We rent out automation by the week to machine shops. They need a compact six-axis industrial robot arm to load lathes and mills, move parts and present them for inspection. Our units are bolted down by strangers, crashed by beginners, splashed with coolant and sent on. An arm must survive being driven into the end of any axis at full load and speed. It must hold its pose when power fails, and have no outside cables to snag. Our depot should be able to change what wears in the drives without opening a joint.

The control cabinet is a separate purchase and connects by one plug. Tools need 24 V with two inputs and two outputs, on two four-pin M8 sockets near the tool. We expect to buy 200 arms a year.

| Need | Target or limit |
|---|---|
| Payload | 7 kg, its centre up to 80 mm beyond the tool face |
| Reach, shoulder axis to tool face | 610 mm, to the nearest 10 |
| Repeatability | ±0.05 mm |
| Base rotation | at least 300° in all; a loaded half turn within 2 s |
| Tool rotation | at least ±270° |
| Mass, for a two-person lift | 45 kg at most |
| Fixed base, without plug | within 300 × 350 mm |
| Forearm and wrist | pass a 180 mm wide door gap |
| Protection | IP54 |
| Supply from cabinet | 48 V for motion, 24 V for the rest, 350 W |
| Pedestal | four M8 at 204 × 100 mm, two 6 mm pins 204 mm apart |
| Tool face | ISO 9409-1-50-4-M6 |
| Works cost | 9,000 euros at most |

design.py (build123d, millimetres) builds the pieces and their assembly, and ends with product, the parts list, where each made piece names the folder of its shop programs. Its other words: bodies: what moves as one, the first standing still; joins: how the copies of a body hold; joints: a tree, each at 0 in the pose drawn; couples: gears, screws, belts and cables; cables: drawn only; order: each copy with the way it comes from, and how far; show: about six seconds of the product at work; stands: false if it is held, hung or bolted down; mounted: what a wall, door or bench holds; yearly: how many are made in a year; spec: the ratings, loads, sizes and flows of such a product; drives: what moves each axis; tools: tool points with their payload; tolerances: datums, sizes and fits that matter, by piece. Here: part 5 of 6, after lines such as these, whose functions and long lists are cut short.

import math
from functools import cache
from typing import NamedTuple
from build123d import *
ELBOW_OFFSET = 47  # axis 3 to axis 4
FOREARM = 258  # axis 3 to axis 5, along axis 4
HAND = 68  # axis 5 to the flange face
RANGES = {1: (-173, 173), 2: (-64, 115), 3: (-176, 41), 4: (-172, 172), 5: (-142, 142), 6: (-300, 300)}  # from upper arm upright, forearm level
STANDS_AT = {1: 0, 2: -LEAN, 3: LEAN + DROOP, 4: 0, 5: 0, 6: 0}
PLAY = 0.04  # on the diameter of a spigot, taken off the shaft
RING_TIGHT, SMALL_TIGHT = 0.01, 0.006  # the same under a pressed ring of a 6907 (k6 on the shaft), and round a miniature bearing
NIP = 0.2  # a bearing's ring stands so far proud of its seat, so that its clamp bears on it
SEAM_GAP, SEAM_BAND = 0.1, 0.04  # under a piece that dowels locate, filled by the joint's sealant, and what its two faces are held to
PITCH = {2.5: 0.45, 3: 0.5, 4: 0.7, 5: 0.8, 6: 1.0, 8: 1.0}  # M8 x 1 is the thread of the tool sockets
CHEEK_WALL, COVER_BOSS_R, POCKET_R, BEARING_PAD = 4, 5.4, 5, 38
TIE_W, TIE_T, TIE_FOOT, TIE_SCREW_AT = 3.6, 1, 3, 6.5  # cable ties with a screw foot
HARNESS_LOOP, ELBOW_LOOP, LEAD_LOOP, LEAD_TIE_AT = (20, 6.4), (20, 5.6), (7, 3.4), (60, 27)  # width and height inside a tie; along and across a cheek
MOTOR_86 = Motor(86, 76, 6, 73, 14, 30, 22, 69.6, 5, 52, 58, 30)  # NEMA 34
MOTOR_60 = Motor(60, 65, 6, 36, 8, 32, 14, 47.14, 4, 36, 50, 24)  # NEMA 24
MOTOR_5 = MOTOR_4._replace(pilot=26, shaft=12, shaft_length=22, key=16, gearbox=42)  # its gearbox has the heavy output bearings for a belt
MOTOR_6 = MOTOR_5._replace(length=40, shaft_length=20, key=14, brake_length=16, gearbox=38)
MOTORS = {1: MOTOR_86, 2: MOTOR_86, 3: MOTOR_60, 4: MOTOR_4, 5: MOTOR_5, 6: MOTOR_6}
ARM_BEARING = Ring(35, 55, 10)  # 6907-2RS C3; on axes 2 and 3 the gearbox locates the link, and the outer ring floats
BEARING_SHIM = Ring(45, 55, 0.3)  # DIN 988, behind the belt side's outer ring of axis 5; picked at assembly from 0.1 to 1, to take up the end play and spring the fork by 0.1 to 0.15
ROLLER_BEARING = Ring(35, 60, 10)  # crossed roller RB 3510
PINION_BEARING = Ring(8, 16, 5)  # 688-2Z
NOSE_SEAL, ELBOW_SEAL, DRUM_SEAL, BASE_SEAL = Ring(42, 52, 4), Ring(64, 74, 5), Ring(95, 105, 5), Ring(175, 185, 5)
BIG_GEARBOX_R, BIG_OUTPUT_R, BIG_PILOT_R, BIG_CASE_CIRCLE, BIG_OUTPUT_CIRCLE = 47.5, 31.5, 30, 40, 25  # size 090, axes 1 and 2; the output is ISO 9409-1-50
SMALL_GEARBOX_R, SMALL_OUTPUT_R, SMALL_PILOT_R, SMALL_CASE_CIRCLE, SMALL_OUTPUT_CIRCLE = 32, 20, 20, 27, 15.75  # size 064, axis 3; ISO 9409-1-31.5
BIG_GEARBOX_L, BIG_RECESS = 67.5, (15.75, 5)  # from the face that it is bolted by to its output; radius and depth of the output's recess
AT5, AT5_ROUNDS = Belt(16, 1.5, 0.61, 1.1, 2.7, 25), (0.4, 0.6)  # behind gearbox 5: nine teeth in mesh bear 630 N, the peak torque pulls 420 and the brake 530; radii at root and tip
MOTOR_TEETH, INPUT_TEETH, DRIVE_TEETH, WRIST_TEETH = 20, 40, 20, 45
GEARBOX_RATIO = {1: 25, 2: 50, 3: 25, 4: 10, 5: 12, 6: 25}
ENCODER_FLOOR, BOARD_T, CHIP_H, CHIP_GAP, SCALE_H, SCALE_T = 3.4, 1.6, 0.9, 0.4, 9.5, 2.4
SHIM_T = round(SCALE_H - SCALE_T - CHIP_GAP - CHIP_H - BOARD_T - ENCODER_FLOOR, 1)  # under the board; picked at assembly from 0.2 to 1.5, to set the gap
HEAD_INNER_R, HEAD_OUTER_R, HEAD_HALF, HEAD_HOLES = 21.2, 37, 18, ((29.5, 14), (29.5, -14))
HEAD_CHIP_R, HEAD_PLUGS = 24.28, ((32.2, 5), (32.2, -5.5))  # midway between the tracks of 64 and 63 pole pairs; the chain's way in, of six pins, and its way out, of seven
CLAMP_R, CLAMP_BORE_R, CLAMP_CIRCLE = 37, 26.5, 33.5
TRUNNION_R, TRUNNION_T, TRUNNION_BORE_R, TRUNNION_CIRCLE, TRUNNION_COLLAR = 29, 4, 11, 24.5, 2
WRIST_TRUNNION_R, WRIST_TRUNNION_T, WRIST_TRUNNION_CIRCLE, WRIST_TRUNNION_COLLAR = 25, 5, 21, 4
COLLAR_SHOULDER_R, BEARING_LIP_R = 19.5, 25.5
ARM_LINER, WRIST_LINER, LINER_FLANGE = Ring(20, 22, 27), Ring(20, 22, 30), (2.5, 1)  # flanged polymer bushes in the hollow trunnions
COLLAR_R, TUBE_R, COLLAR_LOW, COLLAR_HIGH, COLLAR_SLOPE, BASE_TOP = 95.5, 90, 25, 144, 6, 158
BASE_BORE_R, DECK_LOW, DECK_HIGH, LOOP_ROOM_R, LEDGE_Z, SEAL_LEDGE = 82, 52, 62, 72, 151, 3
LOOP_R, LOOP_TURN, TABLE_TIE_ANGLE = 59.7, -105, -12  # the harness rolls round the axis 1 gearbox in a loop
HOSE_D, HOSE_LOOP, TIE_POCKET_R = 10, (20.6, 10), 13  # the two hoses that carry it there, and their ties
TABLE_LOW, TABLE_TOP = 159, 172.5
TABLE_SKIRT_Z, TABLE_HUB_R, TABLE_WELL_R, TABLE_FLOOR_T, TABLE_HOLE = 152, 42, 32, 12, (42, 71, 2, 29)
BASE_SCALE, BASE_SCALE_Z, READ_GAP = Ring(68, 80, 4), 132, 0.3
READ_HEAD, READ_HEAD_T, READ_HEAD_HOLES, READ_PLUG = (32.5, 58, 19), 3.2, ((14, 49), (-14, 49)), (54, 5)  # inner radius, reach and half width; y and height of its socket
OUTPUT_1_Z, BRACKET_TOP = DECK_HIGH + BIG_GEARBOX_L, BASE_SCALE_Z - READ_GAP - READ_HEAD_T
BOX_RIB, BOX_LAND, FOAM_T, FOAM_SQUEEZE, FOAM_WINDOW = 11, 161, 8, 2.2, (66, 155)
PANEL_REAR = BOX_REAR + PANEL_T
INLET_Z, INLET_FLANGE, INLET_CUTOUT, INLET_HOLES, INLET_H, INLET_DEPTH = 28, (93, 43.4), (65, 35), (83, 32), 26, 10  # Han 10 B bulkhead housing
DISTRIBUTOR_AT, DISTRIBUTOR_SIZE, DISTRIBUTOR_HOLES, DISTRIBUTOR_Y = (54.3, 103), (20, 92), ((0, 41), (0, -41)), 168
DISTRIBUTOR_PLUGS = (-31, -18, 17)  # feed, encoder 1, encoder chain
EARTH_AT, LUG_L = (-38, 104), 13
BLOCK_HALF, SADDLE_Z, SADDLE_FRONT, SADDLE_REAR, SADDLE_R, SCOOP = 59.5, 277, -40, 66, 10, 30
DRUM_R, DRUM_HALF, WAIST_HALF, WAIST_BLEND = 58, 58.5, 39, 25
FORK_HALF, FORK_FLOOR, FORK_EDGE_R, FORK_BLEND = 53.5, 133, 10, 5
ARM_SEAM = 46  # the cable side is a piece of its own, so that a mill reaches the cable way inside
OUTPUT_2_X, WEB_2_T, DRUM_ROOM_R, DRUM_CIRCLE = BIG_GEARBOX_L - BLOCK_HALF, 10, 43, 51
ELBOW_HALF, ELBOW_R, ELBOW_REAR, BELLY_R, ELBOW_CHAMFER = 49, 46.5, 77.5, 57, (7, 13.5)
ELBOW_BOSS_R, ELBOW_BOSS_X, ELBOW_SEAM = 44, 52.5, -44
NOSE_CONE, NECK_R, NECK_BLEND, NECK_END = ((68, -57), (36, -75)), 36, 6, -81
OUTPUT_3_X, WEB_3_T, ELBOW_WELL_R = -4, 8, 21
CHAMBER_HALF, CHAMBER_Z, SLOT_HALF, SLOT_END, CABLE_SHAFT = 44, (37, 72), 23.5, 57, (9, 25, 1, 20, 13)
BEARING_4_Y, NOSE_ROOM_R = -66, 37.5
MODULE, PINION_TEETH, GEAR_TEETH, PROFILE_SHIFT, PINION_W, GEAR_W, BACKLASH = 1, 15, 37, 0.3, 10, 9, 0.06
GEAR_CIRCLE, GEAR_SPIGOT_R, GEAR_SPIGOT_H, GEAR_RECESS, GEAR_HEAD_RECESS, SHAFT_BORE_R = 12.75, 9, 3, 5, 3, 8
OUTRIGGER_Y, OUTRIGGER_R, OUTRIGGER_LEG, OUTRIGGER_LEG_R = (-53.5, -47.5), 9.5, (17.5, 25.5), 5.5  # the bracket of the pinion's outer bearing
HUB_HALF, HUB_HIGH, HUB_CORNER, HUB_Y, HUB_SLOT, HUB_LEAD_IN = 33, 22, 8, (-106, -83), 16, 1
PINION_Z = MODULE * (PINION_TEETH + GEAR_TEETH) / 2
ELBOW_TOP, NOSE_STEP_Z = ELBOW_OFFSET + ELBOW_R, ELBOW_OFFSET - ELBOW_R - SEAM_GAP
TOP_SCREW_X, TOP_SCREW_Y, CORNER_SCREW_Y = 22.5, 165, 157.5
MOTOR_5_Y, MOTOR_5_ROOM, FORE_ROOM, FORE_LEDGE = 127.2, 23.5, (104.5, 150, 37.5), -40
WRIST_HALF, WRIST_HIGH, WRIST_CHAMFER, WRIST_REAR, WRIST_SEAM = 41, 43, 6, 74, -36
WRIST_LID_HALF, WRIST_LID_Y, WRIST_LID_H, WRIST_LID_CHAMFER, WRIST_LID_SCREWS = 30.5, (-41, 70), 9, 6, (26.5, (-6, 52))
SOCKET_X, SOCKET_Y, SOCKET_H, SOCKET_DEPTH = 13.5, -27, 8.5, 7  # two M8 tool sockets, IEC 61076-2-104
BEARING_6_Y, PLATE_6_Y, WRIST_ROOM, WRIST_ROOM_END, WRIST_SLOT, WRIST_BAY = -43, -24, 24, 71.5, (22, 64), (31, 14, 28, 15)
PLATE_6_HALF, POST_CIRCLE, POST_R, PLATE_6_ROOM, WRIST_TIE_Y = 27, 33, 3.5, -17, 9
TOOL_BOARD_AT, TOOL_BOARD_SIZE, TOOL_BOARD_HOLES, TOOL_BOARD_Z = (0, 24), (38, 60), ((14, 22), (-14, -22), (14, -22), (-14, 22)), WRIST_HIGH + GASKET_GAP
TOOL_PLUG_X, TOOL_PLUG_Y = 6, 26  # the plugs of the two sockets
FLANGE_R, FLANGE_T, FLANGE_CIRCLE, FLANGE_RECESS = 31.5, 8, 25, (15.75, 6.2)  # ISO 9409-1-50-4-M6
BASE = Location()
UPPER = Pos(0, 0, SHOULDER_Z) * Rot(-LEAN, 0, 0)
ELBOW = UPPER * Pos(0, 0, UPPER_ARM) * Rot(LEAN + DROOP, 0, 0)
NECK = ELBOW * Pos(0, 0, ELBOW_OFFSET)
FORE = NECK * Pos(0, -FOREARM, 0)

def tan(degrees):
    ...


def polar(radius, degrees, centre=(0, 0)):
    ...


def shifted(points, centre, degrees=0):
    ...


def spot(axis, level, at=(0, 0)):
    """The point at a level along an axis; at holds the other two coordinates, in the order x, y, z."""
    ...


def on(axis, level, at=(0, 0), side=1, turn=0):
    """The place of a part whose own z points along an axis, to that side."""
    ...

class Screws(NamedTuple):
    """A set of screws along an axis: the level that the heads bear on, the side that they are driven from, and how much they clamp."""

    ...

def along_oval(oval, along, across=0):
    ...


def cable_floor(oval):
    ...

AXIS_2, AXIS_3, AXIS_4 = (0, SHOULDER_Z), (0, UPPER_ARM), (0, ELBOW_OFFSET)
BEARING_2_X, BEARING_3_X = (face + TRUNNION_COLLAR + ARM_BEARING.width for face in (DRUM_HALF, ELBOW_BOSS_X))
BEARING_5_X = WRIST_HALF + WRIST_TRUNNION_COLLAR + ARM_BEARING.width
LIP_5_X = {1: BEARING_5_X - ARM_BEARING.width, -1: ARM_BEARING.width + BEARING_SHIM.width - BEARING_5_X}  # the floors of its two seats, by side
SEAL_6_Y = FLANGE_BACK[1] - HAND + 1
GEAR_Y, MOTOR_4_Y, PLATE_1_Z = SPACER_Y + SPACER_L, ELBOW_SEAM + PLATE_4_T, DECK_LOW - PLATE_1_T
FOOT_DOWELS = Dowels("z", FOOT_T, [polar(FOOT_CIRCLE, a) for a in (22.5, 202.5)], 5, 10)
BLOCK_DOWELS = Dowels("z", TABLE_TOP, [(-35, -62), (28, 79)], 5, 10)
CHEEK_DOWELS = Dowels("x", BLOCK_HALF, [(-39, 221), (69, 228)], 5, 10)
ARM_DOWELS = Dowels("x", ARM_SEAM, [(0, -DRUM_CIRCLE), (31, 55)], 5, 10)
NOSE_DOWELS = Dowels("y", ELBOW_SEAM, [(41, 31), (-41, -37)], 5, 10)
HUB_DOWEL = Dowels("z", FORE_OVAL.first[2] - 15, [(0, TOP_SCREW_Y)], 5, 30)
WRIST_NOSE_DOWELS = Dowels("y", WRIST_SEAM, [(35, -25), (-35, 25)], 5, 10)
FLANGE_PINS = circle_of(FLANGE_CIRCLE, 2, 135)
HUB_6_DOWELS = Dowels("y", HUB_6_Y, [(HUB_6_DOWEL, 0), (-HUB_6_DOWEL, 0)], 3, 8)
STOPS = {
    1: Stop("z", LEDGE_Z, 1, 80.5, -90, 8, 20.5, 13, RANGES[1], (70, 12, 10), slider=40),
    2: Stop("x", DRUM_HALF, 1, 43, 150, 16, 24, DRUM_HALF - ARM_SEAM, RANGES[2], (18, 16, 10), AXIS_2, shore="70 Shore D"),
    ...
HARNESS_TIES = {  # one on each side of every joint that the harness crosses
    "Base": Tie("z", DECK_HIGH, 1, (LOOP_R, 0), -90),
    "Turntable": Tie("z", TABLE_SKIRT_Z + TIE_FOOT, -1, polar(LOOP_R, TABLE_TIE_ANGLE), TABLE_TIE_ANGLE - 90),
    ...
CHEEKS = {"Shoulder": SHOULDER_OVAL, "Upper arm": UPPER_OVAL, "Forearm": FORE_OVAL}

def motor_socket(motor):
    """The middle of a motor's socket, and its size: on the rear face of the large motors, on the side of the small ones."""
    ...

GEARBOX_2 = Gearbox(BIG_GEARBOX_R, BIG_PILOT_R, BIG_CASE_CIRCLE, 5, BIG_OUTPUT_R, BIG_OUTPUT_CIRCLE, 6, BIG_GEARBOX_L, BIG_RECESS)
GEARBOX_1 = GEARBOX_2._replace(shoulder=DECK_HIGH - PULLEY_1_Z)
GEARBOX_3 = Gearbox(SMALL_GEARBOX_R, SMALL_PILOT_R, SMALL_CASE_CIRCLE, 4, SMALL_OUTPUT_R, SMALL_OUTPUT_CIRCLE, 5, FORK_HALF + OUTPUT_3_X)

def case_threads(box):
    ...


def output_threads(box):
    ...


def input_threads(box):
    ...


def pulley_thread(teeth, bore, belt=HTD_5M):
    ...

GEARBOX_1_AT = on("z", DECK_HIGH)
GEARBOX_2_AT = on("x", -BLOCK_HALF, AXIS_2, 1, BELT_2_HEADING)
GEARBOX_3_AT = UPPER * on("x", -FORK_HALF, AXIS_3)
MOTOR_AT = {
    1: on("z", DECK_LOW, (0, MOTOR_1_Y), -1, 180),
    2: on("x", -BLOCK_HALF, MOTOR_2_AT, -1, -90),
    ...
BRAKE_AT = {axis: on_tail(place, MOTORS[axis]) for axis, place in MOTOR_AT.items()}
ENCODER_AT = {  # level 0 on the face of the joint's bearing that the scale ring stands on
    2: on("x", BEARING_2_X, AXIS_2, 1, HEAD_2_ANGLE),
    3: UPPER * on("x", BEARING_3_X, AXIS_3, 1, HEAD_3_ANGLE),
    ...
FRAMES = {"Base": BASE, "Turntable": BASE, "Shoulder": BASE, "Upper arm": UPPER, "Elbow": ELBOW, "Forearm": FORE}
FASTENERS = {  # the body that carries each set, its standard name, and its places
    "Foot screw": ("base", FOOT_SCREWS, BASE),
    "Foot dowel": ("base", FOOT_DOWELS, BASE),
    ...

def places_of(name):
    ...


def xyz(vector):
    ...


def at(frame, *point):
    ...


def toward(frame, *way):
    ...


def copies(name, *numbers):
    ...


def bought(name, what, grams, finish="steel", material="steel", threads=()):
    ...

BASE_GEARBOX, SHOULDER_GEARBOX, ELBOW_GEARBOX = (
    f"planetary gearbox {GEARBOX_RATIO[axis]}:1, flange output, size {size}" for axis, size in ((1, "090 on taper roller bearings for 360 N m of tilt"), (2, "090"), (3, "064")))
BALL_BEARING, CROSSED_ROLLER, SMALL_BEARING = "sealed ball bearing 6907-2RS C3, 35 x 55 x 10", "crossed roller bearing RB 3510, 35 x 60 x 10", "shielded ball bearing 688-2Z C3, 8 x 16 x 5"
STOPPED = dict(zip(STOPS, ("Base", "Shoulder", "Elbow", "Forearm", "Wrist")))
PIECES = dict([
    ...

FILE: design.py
    bought("Base gearbox output", BASE_GEARBOX, 490, threads=output_threads(GEARBOX_1)),
    bought("Base gearbox input", BASE_GEARBOX, 135, threads=input_threads(GEARBOX_1)),
    bought("Shoulder gearbox case", SHOULDER_GEARBOX, 1850, threads=case_threads(GEARBOX_2)),
    bought("Shoulder gearbox output", SHOULDER_GEARBOX, 490, threads=output_threads(GEARBOX_2)),
    bought("Shoulder gearbox input", SHOULDER_GEARBOX, 120, threads=input_threads(GEARBOX_2)),
    bought("Elbow gearbox case", ELBOW_GEARBOX, 620, threads=case_threads(GEARBOX_3)),
    bought("Elbow gearbox output", ELBOW_GEARBOX, 200, threads=output_threads(GEARBOX_3)),
    bought("Elbow gearbox input", ELBOW_GEARBOX, 90, threads=input_threads(GEARBOX_3)),
    bought("Motor pulley", "pulley HTD 20-5M-15, no flanges, bore 14 with keyway", 28, "aluminium", "aluminium", pulley_thread(MOTOR_TEETH, MOTOR_86.shaft)),
    bought("Elbow motor pulley", "pulley HTD 20-5M-15, no flanges, bore 8 with keyway", 32, "aluminium", "aluminium", pulley_thread(MOTOR_TEETH, MOTOR_60.shaft)),
    bought("Wrist motor pulley", "pulley AT5, 20 teeth, for a belt of 16, flanged, bore 12 with keyway", 75, threads=pulley_thread(DRIVE_TEETH, MOTOR_5.shaft, AT5)),
    bought("Input pulley", "pulley HTD 40-5M-15, flanged, bore 14 with keyway", 135, "aluminium", "aluminium"),
    bought("End washer", "shaft end washer 5.5 x 20 x 2", 5),
    *(bought(f"{link} belt", f"toothed belt HTD {length}-5M-15", round(length / 18), "black rubber", "rubber") for link, length in (("Base", 405), ("Shoulder", 415), ("Elbow", 520))),
    bought("Wrist belt", "toothed belt 16 AT5/420 GEN III, polyurethane with steel cords", 24, "black rubber", "rubber"),
    bought("Pinion bearing inner ring", SMALL_BEARING, 1.5),
    bought("Pinion bearing outer ring", SMALL_BEARING, 2.5),
    bought("Ball bearing inner ring", BALL_BEARING, 30),
    bought("Ball bearing outer ring", BALL_BEARING, 45),
    bought("Wrist bearing shim", "shim ring DIN 988, {} x {} x {}".format(*BEARING_SHIM), 2),
    bought("Roller bearing inner ring", CROSSED_ROLLER, 50),
    bought("Roller bearing outer ring", CROSSED_ROLLER, 80),
    *(bought(f"{link} seal", f"lip seal NBR {seal.bore} x {seal.outside} x {seal.width}", round(seal.bore / 8), "black rubber", "rubber NBR") for link, seal in (("Base", BASE_SEAL), ("Drum", DRUM_SEAL), ("Elbow", ELBOW_SEAL), ("Nose", NOSE_SEAL))),
    bought("Base scale ring", "absolute magnetic scale ring 68 x 80 x 4, with a coded track", 42, "blackened steel"),
    bought("Read head", "read head for the 80 mm absolute ring, 19 bits, BiSS-C, 5 V 0.15 A", 6, "green", "FR4"),
    bought("Scale ring", "magnetic nonius scale ring 35 x 56, 64 pole pairs", 45, "blackened steel"),
    bought("Flanged scale ring", "magnetic nonius scale ring 35 x 56, 64 pole pairs, with a flange for three screws", 55, "blackened steel"),
    *(bought(f"{STOPPED[axis]} stop pin", f"hardened {kind} {STOPS[axis].d} x {STOPS[axis].length}", round(STOPS[axis].d ** 2 * STOPS[axis].length / 162))
      for axis, kind in ((2, "roller DIN 5402"), (5, "dowel pin DIN 7979"))),
    *(bought(f"{STOPPED[axis]} buffer", "polyurethane strip {}, {} x {} x {}".format(stop.shore, *stop.buffer), round(math.prod(stop.buffer) / 900, 1), "yellow rubber", "rubber") for axis, stop in STOPS.items()),
    *(bought(f"{link} liner", f"flanged polymer bush {liner.bore} x {liner.outside} x {liner.width}", 4, "white plastic", "acetal (POM)") for link, liner in (("Arm", ARM_LINER), ("Wrist", WRIST_LINER))),
    bought("Hub dowel", f"hardened dowel pin DIN 7979 {HUB_DOWEL.d} x {HUB_DOWEL.length}", 4, "blackened steel"),
    *(bought(name, "cable tie with screw foot, 3.6 x 150", 1, "black plastic", "PA6") for name in ("Hose tie", "Cable tie", "Elbow tie")),
    bought("Lead tie", "cable tie with screw foot, 3.6 x 100", 1, "black plastic", "PA6"),
    bought("Wrist tie", "cable tie 3.6 x 200", 1, "black plastic", "PA6"),
    bought("Box seal", f"self-adhesive EPDM foam tape, {FOAM_T} thick", 10, "black rubber", "foam"),
    bought("Inlet", "connector Han 10 B, bulkhead housing with three modules of 17 pins and earth, 160 V 10 A", 190, "grey paint", "aluminium"),
    bought("Earth lug", "ring terminal M4 for 1.5 mm2", 1, "tin", "copper"),
    ("Tool socket", {"bought": "panel socket M8, 4 pins, 30 V 4 A, IP67", "grams": 6, "finish": "nickel", "material": "brass", "threads": [{"male": True, "d": 8, "pitch": PITCH[8], "from": [0, 0, 0], "to": [0, 0, -SOCKET_DEPTH]}]}),
    *((name, {"bought": size + " with thread lock", "finish": "blackened steel"}) for name, size in (("Pulley set screw", "ISO4026 M4x5"), ("Blanking plug", "ISO4026 M6x8"))),
    *((name, {"bought": kind.name + " with thread lock" * isinstance(kind, Screws), "finish": "blackened steel"}) for name, (body, kind, *frames) in FASTENERS.items()),
])

BODIES = {
    "base": ["Base housing-1"],
    "shoulder": ["Turntable-1", "Shoulder block-1", "Shoulder belt cheek-1", "Shoulder cable cheek-1", "Shoulder belt cover-1", "Shoulder cable cover-1", *copies("Shoulder gasket", 1, 2), "Cable guide-1",
                 "Hose tie-2", "Cable tie-1", "Lead tie-1", "Base scale ring-1", "Base gearbox output-1", *copies("Shoulder buffer", 1, 2), "Stator 86-2", "Brake 58-2", "Shoulder gearbox case-1", "Shoulder belt-1",
                 "Ball bearing outer ring-1", "Encoder board-1", "Encoder shim-1"],
    "upper arm": ["Upper arm-1", "Upper arm side-1", "Upper arm belt cover-1", "Upper arm cable cover-1", *copies("Upper arm gasket", 1, 2), "Cable guide-2", "Cable tie-2", "Lead tie-2", "Axis 3 motor plate-1",
                  "Arm trunnion-1", "Arm liner-1", "Shoulder gearbox output-1", "Drum seal-1", "Ball bearing inner ring-1", "Flanged scale ring-1", "Shoulder stop pin-1", "Elbow stop dog-1", "Stator 60-1",
                  "Brake 50-1", "Elbow gearbox case-1", "Elbow belt-1", "Ball bearing outer ring-2", "Encoder board-2", "Encoder shim-2"],
    "elbow": ["Elbow housing-1", "Elbow cap-1", "Elbow lid-1", "Elbow lid gasket-1", "Elbow nose-1", "Axis 4 motor plate-1", "Arm trunnion-2", "Arm liner-2", "Elbow gearbox output-1", "Elbow seal-1",
              "Ball bearing inner ring-2", "Flanged scale ring-2", *copies("Elbow buffer", 1, 2), "Blanking plug-1", "Elbow tie-1", "Gearmotor case-1", "Brake 37-1", "Pinion bracket-1",
              "Pinion bearing outer ring-1", "Nose seal-1", "Roller bearing outer ring-1", "Bearing clamp ring-1", "Encoder board-3", "Encoder shim-3"],
    "forearm": ["Forearm-1", "Forearm belt cover-1", "Forearm cable cover-1", *copies("Forearm gasket", 1, 2), "Cable guide-3", "Cable tie-3", "Lead tie-3", "Axis 4 shaft-1", "Axis 4 gear-1", "Gear spacer-1",
                "Cable bush-1", "Roller bearing inner ring-1", "Scale ring-1", "Forearm stop slider-1", *copies("Forearm buffer", 1, 2), "Wrist stop pin-1", "Hub dowel-1", "Axis 5 motor plate-1",
                "Wrist gearmotor case-1", "Brake 37-2", "Wrist belt-1", *copies("Ball bearing outer ring", 3, 4), "Wrist bearing shim-1", "Encoder board-4", "Encoder shim-4"],
    "wrist": ["Wrist housing-1", "Wrist nose-1", "Wrist lid-1", "Wrist lid gasket-1", "Wrist rear lid-1", "Wrist rear lid gasket-1", "Tool board-1", *copies("Tool socket", 1, 2), "Wrist trunnion-1", "Wrist liner-1", "Drive trunnion-1", "Wrist pulley-1",
              *copies("Ball bearing inner ring", 3, 4), "Flanged scale ring-3", *copies("Wrist buffer", 1, 2), "Axis 6 motor plate-1", "Flange gearmotor case-1", "Flange brake-1", "Wrist tie-1", "Nose seal-2",
              "Roller bearing outer ring-2", "Post ring shim-1", "Motor post ring-1", "Encoder board-5", "Encoder shim-5"],
    "flange": ["Tool flange-1", "Axis 6 drive hub-1", "Flange gearmotor output-1", "Roller bearing inner ring-2", "Scale ring-2"],
    "input 1": ["Base gearbox input-1", "Input pulley-1", "End washer-1"],
    "input 2": ["Shoulder gearbox input-1", "Input pulley-2", "End washer-2"],
    "input 3": ["Elbow gearbox input-1", "Input pulley-3", "End washer-3"],
    "pinion 4": ["Gearmotor output-1", "Axis 4 pinion-1", "Pinion bearing inner ring-1"],
    "pulley 5": ["Keyed gearmotor output-1", "Wrist motor pulley-1", "Pulley set screw-4"],
    "rotor 1": ["Rotor 86-1", "Brake disc 58-1", "Motor pulley-1", "Pulley set screw-1"],
    "rotor 2": ["Rotor 86-2", "Brake disc 58-2", "Motor pulley-2", "Pulley set screw-2"],
    "rotor 3": ["Rotor 60-1", "Brake disc 50-1", "Elbow motor pulley-1", "Pulley set screw-3"],
    "rotor 4": ["Gearmotor rotor-1", "Brake disc 37-1"],
    "rotor 5": ["Wrist gearmotor rotor-1", "Brake disc 37-2"],
    "rotor 6": ["Flange gearmotor rotor-1", "Flange brake disc-1"],
}
for fastener_name, (carrier, *rest) in FASTENERS.items():
    BODIES[carrier] += copies(fastener_name)

PRESSED = {  # in or on what, and the copies
    "Base housing-1": ["Base seal-1", *copies("Foot dowel")],
    "Turntable-1": copies("Block dowel"),
    "Shoulder block-1": [*copies("Belt cheek dowel"), *copies("Cable cheek dowel")],
    "Upper arm-1": ["Drum seal-1", *copies("Arm dowel")],
    "Upper arm side-1": ["Shoulder stop pin-1"],
    "Arm trunnion-1": ["Ball bearing inner ring-1", "Arm liner-1"],
    "Arm trunnion-2": ["Ball bearing inner ring-2", "Arm liner-2"],
    "Elbow housing-1": ["Elbow seal-1", *copies("Elbow nose dowel")],
    "Elbow nose-1": ["Nose seal-1"],
    "Axis 4 shaft-1": copies("Gear dowel"),
    "Pinion bracket-1": ["Pinion bearing outer ring-1"],
    "Forearm-1": [*copies("Ball bearing outer ring", 3, 4), "Wrist stop pin-1"],
    "Wrist trunnion-1": ["Ball bearing inner ring-3", "Wrist liner-1"],
    "Drive trunnion-1": ["Ball bearing inner ring-4", "Wrist pulley dowel-1"],
    "Wrist housing-1": copies("Wrist nose dowel"),
    "Wrist nose-1": ["Nose seal-2"],
    "Tool flange-1": copies("Flange dowel"),
    **{rotor: [brake] for rotor, brake, *rest in (BODIES[f"rotor {axis}"] for axis, motor in MOTORS.items() if not motor.gearbox)},
}
SNAPPED = {"Cable bush-1": "Axis 4 gear-1"}
TIED = {"Wrist tie-1": "Flange gearmotor case-1"}
BONDED = {
    "Base scale ring-1": "Turntable-1", "Axis 4 pinion-1": "Gearmotor output-1", "Axis 6 drive hub-1": "Flange gearmotor output-1",  # with retaining compound
    "Pinion bearing inner ring-1": "Gearmotor output-1",  # with retaining compound, so that no press bears on the gearmotor's own bearings
    **{brake: rotor for rotor, brake in (BODIES[f"rotor {axis}"] for axis, motor in MOTORS.items() if motor.gearbox)},  # likewise; the shaft's flat carries the torque
    **{copy: host for link, host in zip(STOPPED.values(), ("Base housing-1", "Shoulder cable cheek-1", "Elbow housing-1", "Forearm-1", "Wrist housing-1")) for copy in copies(f"{link} buffer", 1, 2)},  # by their far ends
    "Box seal-1": "Base housing-1",  # by its own adhesive
}
HUB_DOWEL_SEATS = ("Forearm-1", "Axis 4 shaft-1")  # it is pushed in by hand with retaining compound, so that no press bears on the axis 4 bearing

CHAIN = ["base", "shoulder", "upper arm", "elbow", "forearm", "wrist", "flange"]
AXES = {1: on("z", OUTPUT_1_Z), 2: UPPER * on("x", 0), 3: ELBOW * on("x", 0), 4: NECK * on("y", BEARING_4_Y, side=-1), 5: FORE * on("x", 0), 6: FORE * on("y", BEARING_6_Y, side=-1)}


def hinge(name, carrier, moves, place, side=1, **more):
    return {"name": name, "type": "hinge", "on": carrier, "moves": moves, "at": at(place, 0, 0, 0), "axis": toward(place, 0, 0, side), **more}


JOINTS = [
    *(hinge(f"axis {axis}", CHAIN[axis - 1], CHAIN[axis], place, range=[end - STANDS_AT[axis] for end in RANGES[axis]]) for axis, place in AXES.items()),
    *(hinge(f"input {axis}", CHAIN[axis - 1], f"input {axis}", place) for axis, place in ((1, GEARBOX_1_AT), (2, GEARBOX_2_AT), (3, GEARBOX_3_AT))),
    hinge("pinion 4", "elbow", "pinion 4", MOTOR_AT[4]),
    hinge("pulley 5", "forearm", "pulley 5", MOTOR_AT[5], -1),
    *(hinge(f"rotor {axis}", CHAIN[axis - 1], f"rotor {axis}", place, 1 if axis in (4, 6) else -1) for axis, place in MOTOR_AT.items()),
]
JOINTS[1]["after"] = {"axis 3": -120}  # the arm bows right down only with its forearm raised
COUPLES = [
    *({"follows": f"input {axis}", "drive": f"axis {axis}", "ratio": GEARBOX_RATIO[axis], "between": [f"{link} gearbox input-1", f"{link} gearbox output-1"], "unit": True} for axis, link in enumerate(("Base", "Shoulder", "Elbow"), 1)),
    *({"follows": f"rotor {axis}", "drive": f"input {axis}", "between": [BODIES[f"rotor {axis}"][2], BODIES[f"input {axis}"][1]], "belt": f"{link} belt-1"} for axis, link in enumerate(("Base", "Shoulder", "Elbow"), 1)),
    {"follows": "pinion 4", "drive": "axis 4", "ratio": -GEAR_TEETH / PINION_TEETH, "between": ["Axis 4 pinion-1", "Axis 4 gear-1"]},
    {"follows": "pulley 5", "drive": "axis 5", "between": ["Wrist motor pulley-1", "Wrist pulley-1"], "belt": "Wrist belt-1"},
    {"follows": "rotor 4", "drive": "pinion 4", "ratio": GEARBOX_RATIO[4], "between": ["Gearmotor rotor-1", "Gearmotor output-1"], "unit": True},
    {"follows": "rotor 5", "drive": "pulley 5", "ratio": GEARBOX_RATIO[5], "between": ["Wrist gearmotor rotor-1", "Keyed gearmotor output-1"], "unit": True},
    {"follows": "rotor 6", "drive": "axis 6", "ratio": GEARBOX_RATIO[6], "between": ["Flange gearmotor rotor-1", "Flange gearmotor output-1"], "unit": True},
]
STATORS = ["Stator 86-1", "Stator 86-2", "Stator 60-1", "Gearmotor case-1", "Wrist gearmotor case-1", "Flange gearmotor case-1"]
# Rated and peak torque in N m at low speed, and top speed in degrees a second, where a stepper gives less. The wrist's peaks are 80 % of the holding torque, less a tenth for the gearing.
RATINGS = [(105, 190, 190), (130, 240, 70), (47, 88, 210), (11.5, 15, 610), (12, 15, 470), (6, 8.4, 640)]
DRIVES = [{"joint": f"axis {axis}", "by": [stator, BODIES[f"rotor {axis}"][0]], "rated": rated, "peak": peak, "speed": speed, "brake": True} for axis, (stator, (rated, peak, speed)) in enumerate(zip(STATORS, RATINGS), 1)]

DOWELLED = {  # the pin holes of each piece, and the side of the joint face that they lie on
    "Foot plate": [(FOOT_DOWELS, -1)], "Base housing": [(FOOT_DOWELS, 1)], "Turntable": [(BLOCK_DOWELS, -1)], "Shoulder block": [(BLOCK_DOWELS, 1), (CHEEK_DOWELS, -1), (CHEEK_DOWELS.mirrored(), 1)],
    "Shoulder belt cheek": [(CHEEK_DOWELS.mirrored(), -1)], "Shoulder cable cheek": [(CHEEK_DOWELS, 1)], "Upper arm": [(ARM_DOWELS, -1)], "Upper arm side": [(ARM_DOWELS, 1)],
    "Elbow housing": [(NOSE_DOWELS._replace(points=shifted(NOSE_DOWELS.points, AXIS_4)), 1)], "Elbow nose": [(NOSE_DOWELS, -1)],
    "Wrist housing": [(WRIST_NOSE_DOWELS, 1)], "Wrist nose": [(WRIST_NOSE_DOWELS, -1)], "Tool flange": [(HUB_6_DOWELS, -1)], "Axis 6 drive hub": [(HUB_6_DOWELS, 1)],
}


def fit(axis, level, d, size, centre=(0, 0), ra=1.6):
    """A round face that is held to an ISO fit, on its size as drawn."""
    return {"at": xyz(spot(axis, level, polar(d / 2, 80, centre))), "size": size, "ra": ra}


def seal_bore(axis, level, seal):
    return fit(axis, level, seal.outside, "H8")  # ISO 6194


def seal_land(axis, level, seal):
    return fit(axis, level, seal.bore, "h9", ra=0.8)


def held(axis, level, at, band=0.05):
    """A plane face that is held to its place."""
    return {"at": xyz(spot(axis, level, at)), "place": band}


def hub_flats(y, gap):
    return [held(axis, side * (half - gap), at, 0.02) for side in (1, -1) for axis, half, at in (("x", HUB_HALF, (y, SHAFT_BORE_R + 3)), ("z", HUB_HIGH, (SHAFT_BORE_R + 3, y)))]


def trunnion_fits(radius, thickness, collar):
    faces = [held("z", -thickness, (radius - 8, 0)), held("z", collar, (COLLAR_SHOULDER_R - 1, 0))]
    return [fit("z", collar + ARM_BEARING.width / 2, ARM_BEARING.bore + RING_TIGHT, "js6"), fit("z", -thickness / 2, 2 * radius - PLAY, "h7"), *faces]


def trunnion_recess(face, radius, thickness, side=1):
    return [fit("x", side * (face - 2), 2 * radius, "H7"), held("x", side * (face - thickness), polar(radius - 1.5, 15))]


def floating_seat(face, centre):
    return fit("x", face - ARM_BEARING.width / 2, ARM_BEARING.outside, "H7", centre)


def fixed_seat(side):
    return [fit("x", side * (BEARING_5_X - ARM_BEARING.width / 2), ARM_BEARING.outside - RING_TIGHT, "JS7"), held("x", LIP_5_X[side], (0, BEARING_LIP_R + 1))]


def board_floor(face, centre=(0, 0)):
    return held("x", face + ENCODER_FLOOR, polar(HEAD_OUTER_R - 4, 90, centre))


def roller_seat(face):
    """The bore for a crossed roller bearing, and the two faces that leave its nip."""
    radius, floor = ROLLER_BEARING.outside / 2, face - ROLLER_BEARING.width
    return [fit("y", floor + 4, 2 * radius, "H7"), held("y", floor, (radius - 1.5, 0)), held("y", face - NIP, polar(CLAMP_CIRCLE, 45))]


def roller_journal(face):
    radius, shoulder = ROLLER_BEARING.bore / 2, face - ROLLER_BEARING.width
    return [fit("y", shoulder + 4, 2 * radius, "h6"), held("y", shoulder, (radius + 1.5, 0)), held("y", face + SCALE_H - NIP, polar(radius - 1.5, 30))]

def cheek_foot(side):
    return held("z", TABLE_TOP + SEAM_GAP, (side * (BLOCK_HALF + CHEEK_WALL), 0), SEAM_BAND)


CHEEK_FACE, DRUM_FACE, BLOCK_FOOT, NOSE_STEP = (-50, 230), polar(DRUM_CIRCLE, -30), (0, -70), (0, ELBOW_SEAM - 5)  # where these joint faces are measured
FITS = {  # the faces between a gearbox and its encoder are held, so that the shims cover what is left
    "Base housing": [fit("z", DECK_HIGH - 2, 2 * BIG_PILOT_R, "H7"), seal_bore("z", BASE_TOP - 3, BASE_SEAL)],
    "Turntable": [fit("z", OUTPUT_1_Z - 2, 2 * BIG_RECESS[0] - PLAY, "h7"), fit("z", BASE_SCALE_Z + 2, BASE_SCALE.bore, "h7"), seal_land("z", BASE_TOP - 2, BASE_SEAL)],
    "Shoulder block": [*(held("x", side * BLOCK_HALF, CHEEK_FACE) for side in (1, -1)), held("z", TABLE_TOP, BLOCK_FOOT, SEAM_BAND)],
    "Shoulder belt cheek": [fit("x", -BLOCK_HALF - 2, 2 * BIG_PILOT_R, "H7", AXIS_2), cheek_foot(-1)],
    "Shoulder cable cheek": [floating_seat(BEARING_2_X, AXIS_2), held("x", BLOCK_HALF, CHEEK_FACE), board_floor(BEARING_2_X, AXIS_2), cheek_foot(1)],
    "Upper arm": [fit("x", OUTPUT_2_X - 2, 2 * BIG_OUTPUT_R, "H7"), fit("x", -FORK_HALF - 2, 2 * SMALL_PILOT_R, "H7", AXIS_3), seal_bore("x", 3 - DRUM_HALF, DRUM_SEAL),
                  held("x", OUTPUT_2_X, (0, BIG_OUTPUT_R - 2)), held("x", ARM_SEAM, DRUM_FACE), held("x", -FORK_HALF, polar(SMALL_CASE_CIRCLE, 22.5, AXIS_3))],
    "Upper arm side": [floating_seat(BEARING_3_X, AXIS_3), *trunnion_recess(DRUM_HALF, TRUNNION_R, TRUNNION_T), held("x", ARM_SEAM, DRUM_FACE), board_floor(BEARING_3_X, AXIS_3)],
    "Arm trunnion": trunnion_fits(TRUNNION_R, TRUNNION_T, TRUNNION_COLLAR),
    "Elbow housing": [fit("x", OUTPUT_3_X - 2, 2 * SMALL_OUTPUT_R, "H7"), *trunnion_recess(ELBOW_BOSS_X, TRUNNION_R, TRUNNION_T), seal_bore("x", 3 - ELBOW_BOSS_X, ELBOW_SEAL),
                      held("x", OUTPUT_3_X, (0, SMALL_OUTPUT_R / 2)), held("z", NOSE_STEP_Z, NOSE_STEP, SEAM_BAND)],
    "Elbow nose": [*roller_seat(BEARING_4_Y), seal_bore("y", NECK_END + 3, NOSE_SEAL), held("z", -ELBOW_R, NOSE_STEP, SEAM_BAND)],
    "Pinion bracket": [fit("y", OUTRIGGER_Y[1] - 2, PINION_BEARING.outside - SMALL_TIGHT, "JS6", (0, PINION_Z))],
    "Axis 4 shaft": [*roller_journal(BEARING_4_Y), *hub_flats(HUB_Y[1] - 4, PLAY / 2), seal_land("y", NECK_END + 3, NOSE_SEAL), fit("z", HUB_HIGH - 3, HUB_DOWEL.d + PLAY, "H7", (0, TOP_SCREW_Y - FOREARM))],
    "Forearm": [*fixed_seat(1), *fixed_seat(-1), board_floor(BEARING_5_X), *hub_flats(HUB_Y[1] - 4 + FOREARM, 0), fit("z", HUB_HIGH + 3, HUB_DOWEL.d + PLAY, "H7", (0, TOP_SCREW_Y))],
    **dict.fromkeys(("Wrist trunnion", "Drive trunnion"), trunnion_fits(WRIST_TRUNNION_R, WRIST_TRUNNION_T, WRIST_TRUNNION_COLLAR)),
    "Wrist housing": [feature for side in (1, -1) for feature in trunnion_recess(WRIST_HALF, WRIST_TRUNNION_R, WRIST_TRUNNION_T, side)],
    "Wrist nose": [*roller_seat(BEARING_6_Y), seal_bore("y", SEAL_6_Y + 3, NOSE_SEAL)],
    "Tool flange": [*roller_journal(BEARING_6_Y), seal_land("y", SEAL_6_Y + 3, NOSE_SEAL),
                    fit("y", 3 - HAND, 2 * FLANGE_RECESS[0], "H7"), fit("y", 4 - HAND, 2 * FLANGE_R, "h8"), *(fit("y", 3 - HAND, 6, "H7", p) for p in FLANGE_PINS)],  # ISO 9409-1
}
PIN_HOLES = {name: [{"at": xyz(spot(pins.axis, pins.level + 2 * side, p)), "size": "H7", "position": 0.04 if pins is ARM_DOWELS else 0.03} for pins, side in sets for p in pins.points] for name, sets in DOWELLED.items()}
CLOSE_SIZES = {name: PIN_HOLES.get(name, []) + FITS.get(name, []) for name in PIN_HOLES | FITS}

# ---------------------------------------------------------------- cables
BEND = 3.2  # radius of a bend over the cable's diameter
THIN, GAUGES = 3, {"motor 1": 4.5, "motor 2": 4.5, "motor 3": 4}  # diameters
LANES = {"motor 2": (-7.6, -0.8), "motor 3": (5.6, -0.8), "motor 4": (-4.25, 1.4), "motor 5": (2.55, 1.4), "motor 6": (-2.55, -1.4), "tool": (-0.85, 1.4), "encoders": (0.85, -1.4),
         "read head": (8.9, 1.4)}  # across the harness, and over it
HOSES = {  # the same for the two hoses round axis 1, and for the cables in each
    -HOSE_D / 2 - 0.25: {"inner hose": (0, 0), "motor 2": (-1.65, 0), "motor 4": (1.75, 1.55), "motor 6": (1.75, -1.55)},
    HOSE_D / 2 + 0.25: {"outer hose": (0, 0), "motor 3": (2, 0), "motor 5": (-0.6, 2.4), "encoders": (-0.6, -2.4), "tool": (-2.5, 0)},
}
HOSE_LANES = {name: (middle + across, over) for middle, lanes in HOSES.items() for name, (across, over) in lanes.items()}
TIED_AT, PLUG_AT_LEVEL = TIE_FOOT + HARNESS_LOOP[1] / 2, ENCODER_FLOOR + SHIM_T + BOARD_T + 3
SHOULDER_RUN, ARM_RUN, FOREARM_RUN = (face + SCALE_H + 4.5 for face in (BEARING_2_X, BEARING_3_X, BEARING_5_X))  # levels at which the harness turns into the trunnions
INLET_Y, ELBOW_RUN, WRIST_RUN = PANEL_REAR - INLET_DEPTH, CHAMBER_Z[0] + TIE_FOOT + ELBOW_LOOP[1] / 2, MOTOR_6.frame / 2 + 3.2
LOWER_RUN, UPPER_RUN, LOOP_STEPS = DECK_HIGH + HOSE_D / 2, TABLE_SKIRT_Z - HOSE_D / 2, range(LOOP_TURN + 8, -30, 16)
UP, DOWN, RIGHT, LEFT, BACK, FRONT = [0, 0, 1], [0, 0, -1], [1, 0, 0], [-1, 0, 0], [0, 1, 0], [0, -1, 0]


def on_cheek(link, along, across, level=None):
    """A point over a cable cheek; at the level of its ties, if no other is named."""
    oval = CHEEKS[link]
    return level or cable_floor(oval) + TIED_AT, *along_oval(oval, along, across)


def in_loop(angle, z):
    return *polar(LOOP_R + 0.3, angle), z, (*polar(1, angle), 0)


def loop_turn(start):
    """Corners of one half of the turn in which the hoses rise from the deck to the turntable."""
    corners = [polar((UPPER_RUN - LOWER_RUN) / 2 / math.cos(math.pi / 16), start + 22.5 * (k + 0.5), (0, (UPPER_RUN + LOWER_RUN) / 2)) for k in range(4)]
    return [in_loop(LOOP_TURN - math.degrees(out / (LOOP_R + min(HOSES))), z) for out, z in corners]


def at_hose_tie(link, along):
    tie = HARNESS_TIES[link]
    return *polar(along, tie.heading, tie.at), tie.level + tie.side * (TIE_FOOT + HOSE_D / 2), (*polar(1, tie.heading + 90), 0)


HARNESS = {  # its middle line, stretch by stretch: body, frame and corners; a corner's fourth entry is the way that it lies flat when it gets there
    "inlet": ("base", BASE, (20, INLET_Y, INLET_Z - 2, RIGHT), (20, 156, INLET_Z - 2)),
    "service loop": ("base", BASE, (55, 126, INLET_Z - 2), (55, 126, 132, RIGHT), (55, 92, 132)),
    "window": ("base", BASE, (53.5, 92, 72), (43.5, 54, 70.5, RIGHT), (LOOP_R - 1, 22, LOWER_RUN + TIE_FOOT)),
    "deck": ("base", BASE, at_hose_tie("Base", -6), at_hose_tie("Base", 12), *(in_loop(angle, LOWER_RUN) for angle in LOOP_STEPS[::-1]), *loop_turn(-90)),
    "turntable": ("shoulder", BASE, *loop_turn(0), *(in_loop(angle, UPPER_RUN) for angle in LOOP_STEPS), at_hose_tie("Turntable", 10), at_hose_tie("Turntable", -4)),
    "table hole": ("shoulder", BASE, at_hose_tie("Turntable", -21)),
    "block": ("shoulder", BASE, (52, 16.5, 176, BACK), (53, 16.5, 197), on_cheek("Shoulder", 124, 0), on_cheek("Shoulder", 86, 0)),
    "shoulder bow": ("shoulder", BASE, on_cheek("Shoulder", 48, -26, SHOULDER_RUN - 2), on_cheek("Shoulder", 24, -14, SHOULDER_RUN), on_cheek("Shoulder", 0, 0, SHOULDER_RUN)),
    "drum": ("upper arm", UPPER, (32, 0, 0)),
    "upper arm": ("upper arm", UPPER, (42, 0, 40, BACK), (48.5, 0, 62), (48.5, 0, 92), on_cheek("Upper arm", 158, 0), on_cheek("Upper arm", 120, 0)),
    "arm bow": ("upper arm", UPPER, on_cheek("Upper arm", 92, -24, ARM_RUN - 5), on_cheek("Upper arm", 64, 0, ARM_RUN - 2), on_cheek("Upper arm", 35, 0, ARM_RUN), on_cheek("Upper arm", 0, 0, ARM_RUN)),
    "elbow": ("elbow", ELBOW, (17, 0, 0), (15.5, 0, ELBOW_RUN, RIGHT)),
    "cap": ("elbow", ELBOW, (13, 94, ELBOW_RUN), (-17, 94, ELBOW_RUN), (-14, 30, ELBOW_RUN), (0, 0, ELBOW_OFFSET), (0, -27, ELBOW_OFFSET)),
    "hub": ("forearm", FORE, (0, 156, 0, UP), on_cheek("Forearm", 154, 0)),
    "forearm": ("forearm", FORE, on_cheek("Forearm", 143, -27)),
    "forearm bow": ("forearm", FORE, on_cheek("Forearm", 68, -27), on_cheek("Forearm", 42, -29, FOREARM_RUN - 1), on_cheek("Forearm", 6, -27, FOREARM_RUN), on_cheek("Forearm", 0, 0, FOREARM_RUN)),
    "wrist": ("wrist", FORE, (26.5, 0, 0), (25, -13, WRIST_RUN + 1), (-0.85, -13, WRIST_RUN + 0.6)),
    "wrist tie": ("wrist", FORE, (-0.85, WRIST_TIE_Y + 15, WRIST_RUN, LEFT)),
}


def cable(d, finish, *runs):
    """A cable through the corners of its runs (body, frame, points), with each corner rounded."""
    corners = [(body, (frame * Pos(*p)).position) for body, frame, *points in runs for p in points]
    ways = [(b[1] - a[1]).normalized() for a, b in zip(corners, corners[1:])]
    through = [(*corners[0], ways[0])]
    for (body, point), before, after in zip(corners[1:], ways, ways[1:]):
        reach = max(BEND * d * tan(before.get_angle(after) / 2), 2)
        through += [(body, point - before * reach, before), (body, point + after * reach, after)]
    return {"d": d, "finish": finish, "through": [[body, xyz(point), xyz(way)] for body, point, way in [*through, (*corners[-1], ways[-1])]]}


def bundle(lane, start, end):
    """A cable's corners from one stretch of the harness to another: it keeps its lane round every bend."""
    corners = [(name, body, Vector(at(frame, *p[:3])), p[3:] and Vector(toward(frame, *p[3]))) for name, (body, frame, *points) in HARNESS.items() for p in points]
    ways = [(b[2] - a[2]).normalized() for a, b in zip(corners, corners[1:])]
    names, runs, across = list(HARNESS), [], None
    for (name, body, point, flat), before, after in zip(corners, ways[:1] + ways, ways + ways[-1:]):
        across, mitre = (flat - before * flat.dot(before)).normalized() if flat else across, (before + after).normalized()
        if names.index(start) <= names.index(name) <= names.index(end):
            s, t = (HOSE_LANES if name in ("deck", "turntable") else LANES)[lane]
            offset = across * s + before.cross(across) * t
            runs.append((body, BASE, tuple(point + offset - before * (offset.dot(mitre) / before.dot(mitre)))))
        across -= mitre * 2 * across.dot(mitre)
    return runs


def motor_cable(axis, last, points, *face):
    """From the inlet along the harness, and by points of its own to a face of the motor's socket."""
    name, (body, frame, *corners) = f"motor {axis}", HARNESS[last]
    return cable(GAUGES.get(name, THIN), "orange rubber", *bundle(name, "inlet", last), (body, frame, *points), socket_face(axis, *face))


def from_distributor(plug, drop):
    x, z = DISTRIBUTOR_AT[0], DISTRIBUTOR_AT[1] + DISTRIBUTOR_PLUGS[plug]
    return "base", BASE, (x, DISTRIBUTOR_Y - BOARD_T - 3, z), (x, drop, z)


def socket_face(axis, *way):
    centre, size = motor_socket(MOTORS[axis])
    return CHAIN[axis - 1], MOTOR_AT[axis], tuple(c + w * s / 2 for c, s, w in zip(centre, size, way))


def at_encoder(axis, plug):
    return CHAIN[axis - 1], ENCODER_AT[axis], (*HEAD_PLUGS[plug], PLUG_AT_LEVEL)


def lead_in(link, axis, *before):
    """Through a cheek's lead tie to its encoder."""
    (along, across), tied = LEAD_TIE_AT, cable_floor(CHEEKS[link]) + TIE_FOOT + LEAD_LOOP[1] / 2
    rise = on_cheek(link, along - 26, across + 4, at(ENCODER_AT[axis], 0, 0, PLUG_AT_LEVEL + 7.5)[0])
    return (link.lower(), FRAMES[link], *before, *(on_cheek(link, along + way, across + 1.7, tied) for way in (8, -8)), rise), at_encoder(axis, 0)


def lead_out(link, axis):
    """From an encoder back through the lead tie, and round into the harness's bow."""
    (along, across), tied = LEAD_TIE_AT, cable_floor(CHEEKS[link]) + TIE_FOOT + LEAD_LOOP[1] / 2
    rise = on_cheek(link, along - 26, across - 3, at(ENCODER_AT[axis], 0, 0, PLUG_AT_LEVEL + 7.5)[0])
    turn = [on_cheek(link, along + 8, across - 1.7, tied), on_cheek(link, along + 24, across - 6, tied + 8), on_cheek(link, along + 20, -4, tied + 10)]
    return at_encoder(axis, 1), (link.lower(), FRAMES[link], rise, on_cheek(link, along - 8, across - 1.7, tied), *turn)


def brake_lead(axis, side, finish):
    radius, (body, frame, start) = MOTORS[axis].brake / 2, socket_face(axis, 0.6 * side, 0, -1)
    out, level = Vector(*start[:2]).normalized(), Vector(0, 0, start[2] - 11)
    return cable(1.5, finish, (body, frame, start, tuple(out * (radius + 6) + level), tuple(out * radius + level)))


def socket_lead(side):
    top = WRIST_HIGH + WRIST_LID_H - SOCKET_DEPTH
    return cable(2.5, "grey rubber", ("wrist", FORE, (side * SOCKET_X, SOCKET_Y, top), (side * SOCKET_X, SOCKET_Y, top - 10.5), (side * TOOL_PLUG_X, TOOL_BOARD_AT[1] - TOOL_PLUG_Y, TOOL_BOARD_Z - BOARD_T - 3)))


# The drivers, the brake outputs, the stop buttons and their contactors are in the control cabinet; every rail comes in at the Han inlet.
#   48 V stepper drivers, two phases each: 5.6 A to motors 1 and 2 (0.75 mm2), 4.2 A to motor 3 (0.5 mm2), 2 A to motors 4 to 6 (0.25 mm2); one cable a motor. The stop circuit cuts this rail.
#   24 V brake outputs, 0.5 A each: a pair in each motor cable, looped from the motor's socket to its brake. All six brakes close when the stop circuit cuts it,
#   so axis 6 keeps the turn that the cabinet has stored.
#   24 V 3 A encoder supply: to the distribution board (fuse 1 A), which makes 5 V 0.15 A for the read head of axis 1 and 6.5 V 0.5 A for the chain through the boards of axes 2 to 6 (both BiSS-C).
#   Each of these boards makes its own 5 V and needs 5.2 V for it; the last of them gets 5.8 V with the harness warm.
#   24 V 7 A I/O supply, a rail of its own: with the tool bus to the tool board (fuse 4 A; two cores of 0.25 mm2 and two plug pins each way), whose two inputs and two outputs go to the M8 sockets.
#   Protective earth: from the inlet to a lug on the axis 1 motor plate.
#   The inlet's 51 pins: 24 for the motors, 6 for the brakes and 2 for their return, 10 for the encoders, 4 for the tool; 5 are spare.
#   Each cable is a loose bunch of fine-stranded FEP cores in a braided sleeve, so that a joint shifts the cores instead of wringing a jacket. The harness is tied on both sides of each joint,
#   and never on its axis: it rolls round axis 1 in a loop, and has a bow of slack before axes 2, 3 and 5 and a loop in the elbow cap before axis 4.
#   Round axis 1 it runs in two polyurethane spiral hoses 8 x 10, which spring against deck and turntable and are stiff enough to be pushed; the loop guide carries them over the read head.
#   Service loops let the rear panel come 150 mm off while it is wired. There the inlet's modules unclip and the board's plugs pull, so that the box slides off bare; the earth lead is the last to come taut.
CABLES = [
    cable(GAUGES["motor 1"], "orange rubber", ("base", BASE, (-24, INLET_Y, 33), (-24, 154, 33), (-60, 105, 33), (-60, 105, 133.5), (-60, 161, 133.5)), socket_face(1, 1, 0, 0)),
    motor_cable(2, "table hole", [(47, 17, 182), (22, 4, 185)], 0, -1, 0),
    motor_cable(3, "drum", [(27, 0, 64)], -1, 0, 0),
    motor_cable(4, "elbow", [(16, 47, ELBOW_RUN)], -1, 0, 0),
    motor_cable(5, "forearm", [on_cheek("Forearm", 66, -28), on_cheek("Forearm", 66, 23.5, 65), on_cheek("Forearm", MOTOR_5_Y, 23.5, 65)], 0, 0, -1),
    motor_cable(6, "wrist tie", [], 0, 0, 1),
    *(brake_lead(axis, side, finish) for axis in BRAKE_AT for side, finish in ((1, "red rubber"), (-1, "black rubber"))),
    *(cable(HOSE_D, "black rubber", *bundle(hose, "deck", "turntable")) for hose in ("inner hose", "outer hose")),
    cable(THIN, "grey rubber", ("base", BASE, (27, INLET_Y, 39), (27, 155, 39), (50, 153, 39)), ("base", BASE, *from_distributor(0, 153)[:1:-1])),
    cable(THIN, "green rubber", from_distributor(1, 153), ("base", BASE, (64, 153, INLET_Z - 2)), *bundle("read head", "service loop", "service loop"),
          ("base", BASE, (60, 82, 100), (0, READ_PLUG[0], 100), (0, READ_PLUG[0], BRACKET_TOP - READ_PLUG[1]))),
    cable(THIN, "green rubber", from_distributor(2, 149), ("base", BASE, (58, 149, INLET_Z - 2)), *bundle("encoders", "service loop", "block"), *lead_in("Shoulder", 2)),
    cable(THIN, "green rubber", *lead_out("Shoulder", 2), *bundle("encoders", "shoulder bow", "upper arm"), *lead_in("Upper arm", 3)),
    cable(THIN, "green rubber", *lead_out("Upper arm", 3), *bundle("encoders", "arm bow", "elbow")[1:], ("elbow", ELBOW, (17, 44, ELBOW_RUN - 1), (38, 44, 48), (35.5, -20, 43)), at_encoder(4, 0)),
    cable(THIN, "green rubber", at_encoder(4, 1), ("elbow", ELBOW, (HEAD_PLUGS[1][0], -45, ELBOW_OFFSET + 0.5), (28, -15, ELBOW_OFFSET), (20.3, 12, ELBOW_RUN + 1.4), (20.3, 40, ELBOW_RUN + 1.4)),
          *bundle("encoders", "cap", "hub"), *lead_in("Forearm", 5, on_cheek("Forearm", 143, 28.7, 56.7))),
    cable(THIN, "green rubber", *lead_out("Forearm", 5), *bundle("encoders", "forearm bow", "wrist tie")[1:], ("wrist", FORE, (-19.5, 24, 32), (-19.5, -6, 30), (5, -20, HEAD_PLUGS[0][0])), at_encoder(6, 0)),
    cable(THIN, "grey rubber", *bundle("tool", "inlet", "wrist tie"), ("wrist", FORE, (*TOOL_BOARD_AT, TOOL_BOARD_Z - BOARD_T - 3))),
    *(socket_lead(side) for side in (1, -1)),
    cable(2.5, "yellow rubber", ("base", BASE, (-27, INLET_Y, 20), (-27, 156, 20), (-52, 152, 20), (-52, 152, 122), (-52, 134, 122), (-54, 134, PLATE_1_Z - 2),
                                 *((EARTH_AT[0], EARTH_AT[1] + LUG_L + more, PLATE_1_Z - 2) for more in (10, 0)))),
]

# ---------------------------------------------------------------- order of assembly
AHEAD, BEHIND, ABOVE = toward(FORE, 0, -1, 0), toward(FORE, 0, 1, 0), toward(FORE, 0, 0, 1)


def first(*names):
    return {"put": list(names)}


def put(way, travel, *names):
    return {"put": list(names), "from": way, "travel": travel}


def along(place, travel, *names, side=1):
    return put(toward(place, 0, 0, side), travel, *names)


def drive(*names):
    """Each set of screws goes in along its own axis."""
    return [along(places_of(name)[0], FASTENERS[name][1].length + 5, *copies(name)) for name in names]


def pin(way, name):
    return put(way, FASTENERS[name][1].length + 5, *copies(name))


def built(name, way, travel, *steps):
    return [{"group": name, "steps": list(steps)}, put(way, travel, f"@{name}")]


def bearing(kind, number):
    return f"{kind} bearing inner ring-{number}", f"{kind} bearing outer ring-{number}"


def gearbox(link):
    return [f"{link} gearbox {part}-1" for part in ("case", "output", "input")]


def motor(axis, *output):
    """A motor with its brake."""
    rotor, brake_disc = BODIES[f"rotor {axis}"][:2]
    return [first(STATORS[axis - 1], rotor, *output), along(BRAKE_AT[axis], 20, brake_disc, brake_disc.replace(" disc", "")), *drive(f"Brake {axis} screw")]


def motor_pulley_on(axis, name, number):
    return [along(MOTOR_AT[axis], 35, name), put(toward(MOTOR_AT[axis], 1, 0, 0), 15, f"Pulley set screw-{number}")]


def belt(link):
    return {"put": [f"{link} belt-1"], "in_place": "wound"}  # it is endless: slipped over the large pulley with the motor slack in its slots


def encoder(axis, scale_ring, liner=None):
    """The shim is picked after the depth from the bearing's inner ring to the board's floor is measured. A flanged ring is screwed on, and its liner follows."""
    place = ENCODER_AT[axis]
    steps = [along(place, 25, f"Encoder shim-{axis - 1}"), along(place, 25, f"Encoder board-{axis - 1}"), *drive(f"Encoder {axis} screw"), along(place, 25, scale_ring)]
    return [*steps, *drive(f"Scale {axis} screw"), along(place, 35, liner)] if liner else steps


def nose(axis, number, housing, clamp, shaft):
    return [first(housing), put(BEHIND, 40, *bearing("Roller", number)), *(put(BEHIND, 30, name) for name in clamp), *drive(f"Clamp {axis} screw"), put(AHEAD, 10, f"Nose seal-{number}"),
            put(AHEAD, 45, shaft), *encoder(axis, f"Scale ring-{number}")]


def buffers_from(way, link):
    return put(way, 25, *copies(f"{link} buffer", 1, 2))


def covers(link, number):
    return [put(RIGHT, 25, f"Cable tie-{number}", f"Lead tie-{number}"), *drive(f"{link} tie screw"), put(RIGHT, 25, f"Cable guide-{number}"), *drive(f"{link} post screw"),
            *built(f"{link} belt side", LEFT, 25, first(f"{link} belt cover-1"), put(RIGHT, 20, f"{link} gasket-1")),
            *built(f"{link} cable side", RIGHT, 25, first(f"{link} cable cover-1"), put(LEFT, 20, f"{link} gasket-2")),
            *drive(f"{link} belt cover screw", f"{link} cable cover screw", f"{link} guide screw")]


# The harness comes tested, with its plugs on, and the narrowest way passes them one by one. It is laid link by link as the arm grows, and tied before the covers close; it has no steps here
ORDER = [
    first("Base housing-1"), put(UP, 110, "Hose tie-1"), *drive("Base tie screw"), put(UP, 30, "Loop guide-1"), *drive("Loop guide screw"),
    put(UP, 25, "Base stop slider-1"), buffers_from(UP, "Base"), put(UP, 10, "Base seal-1"),
    *built("turret", UP, 110,
           first("Turntable-1"), put(DOWN, 15, "Base scale ring-1"), put(DOWN, 30, "Hose tie-2"), *drive("Turntable tie screw"), put(DOWN, 15, *gearbox("Base")), *drive("Output 1 screw"),
           pin(UP, "Block dowel"), put(UP, 20, "Shoulder block-1"), *drive("Block screw")),
    *drive("Gearbox 1 screw"), *built("read head", BACK, 75, first("Read head bracket-1"), put(UP, 15, "Read head-1"), *drive("Read head screw")), *drive("Bracket screw"),
    *built("drive 1", DOWN, 160, *motor(1), put(DOWN, 35, "Axis 1 motor plate-1"), *drive("Motor 1 screw"), *motor_pulley_on(1, "Motor pulley-1", 1), put(DOWN, 10, "Earth lug-1"), *drive("Earth screw")),
    *drive("Plate 1 screw"), put(DOWN, 45, "Input pulley-1"), put(DOWN, 30, "End washer-1"), *drive("Input 1 screw"), belt("Base"), put(DOWN, 45, "Belt guard-1"), *drive("Guard screw"),
    pin(DOWN, "Foot dowel"), put(DOWN, 15, "Foot plate-1"), *drive("Foot screw"), {"put": ["Box seal-1"], "in_place": "wound"},  # the tape is laid on bit by bit
    put(BACK, 135, "Rear box-1"), *drive("Right box screw", "Left box screw"),
    *built("rear panel", BACK, 25, first("Rear panel-1"), put(FRONT, 15, "Rear panel gasket-1"), put(BACK, 20, "Inlet-1"), *drive("Inlet screw"), put(FRONT, 15, "Distribution board-1"), *drive("Distribution board screw")),
    *drive("Rear panel screw"),
    pin(LEFT, "Belt cheek dowel"),
    *built("belt cheek", LEFT, 120, first("Shoulder belt cheek-1"), *built("drive 2", RIGHT, 40, *motor(2), *motor_pulley_on(2, "Motor pulley-2", 2)), *drive("Motor 2 screw", "Motor 2 foot screw")),
    *drive("Belt cheek screw", "Belt cheek roof screw"),
    *built("upper arm", RIGHT, 180,
           first("Upper arm-1"), put(LEFT, 15, "Drum seal-1"), put(LEFT, 75, *gearbox("Shoulder")), *drive("Output 2 screw"),
           *built("drive 3", RIGHT, 135, *motor(3), put(LEFT, 40, "Axis 3 motor plate-1"), *drive("Motor 3 screw"), *motor_pulley_on(3, "Elbow motor pulley-1", 3)), *drive("Plate 3 screw"),
           *built("elbow", RIGHT, 130, first("Elbow housing-1"), put(LEFT, 15, "Elbow seal-1"), put(LEFT, 60, *gearbox("Elbow")), *drive("Output 3 screw"), put(RIGHT, 15, "Arm trunnion-2"),
                  *drive("Trunnion 3 screw"), put(RIGHT, 25, *bearing("Ball", 2)), buffers_from(RIGHT, "Elbow"), put(LEFT, 15, "Blanking plug-1"), put(BEHIND, 110, "Elbow tie-1"), *drive("Elbow tie screw")),
           *drive("Gearbox 3 screw"), pin(RIGHT, "Arm dowel"),
           *built("arm side", RIGHT, 40, first("Upper arm side-1"), put(RIGHT, 20, "Shoulder stop pin-1"), put(RIGHT, 15, "Arm trunnion-1"), *drive("Trunnion 2 screw"),
                  put(RIGHT, 25, *bearing("Ball", 1)), put(LEFT, 20, "Elbow stop dog-1"), *drive("Stop dog screw")),
           *drive("Drum screw", "Crosspiece screw")),
    *drive("Gearbox 2 screw"), pin(RIGHT, "Cable cheek dowel"),
    *built("cable cheek", RIGHT, 35, first("Shoulder cable cheek-1"), buffers_from(LEFT, "Shoulder")), *drive("Cable cheek screw", "Cable cheek roof screw", "Cable cheek foot screw"),
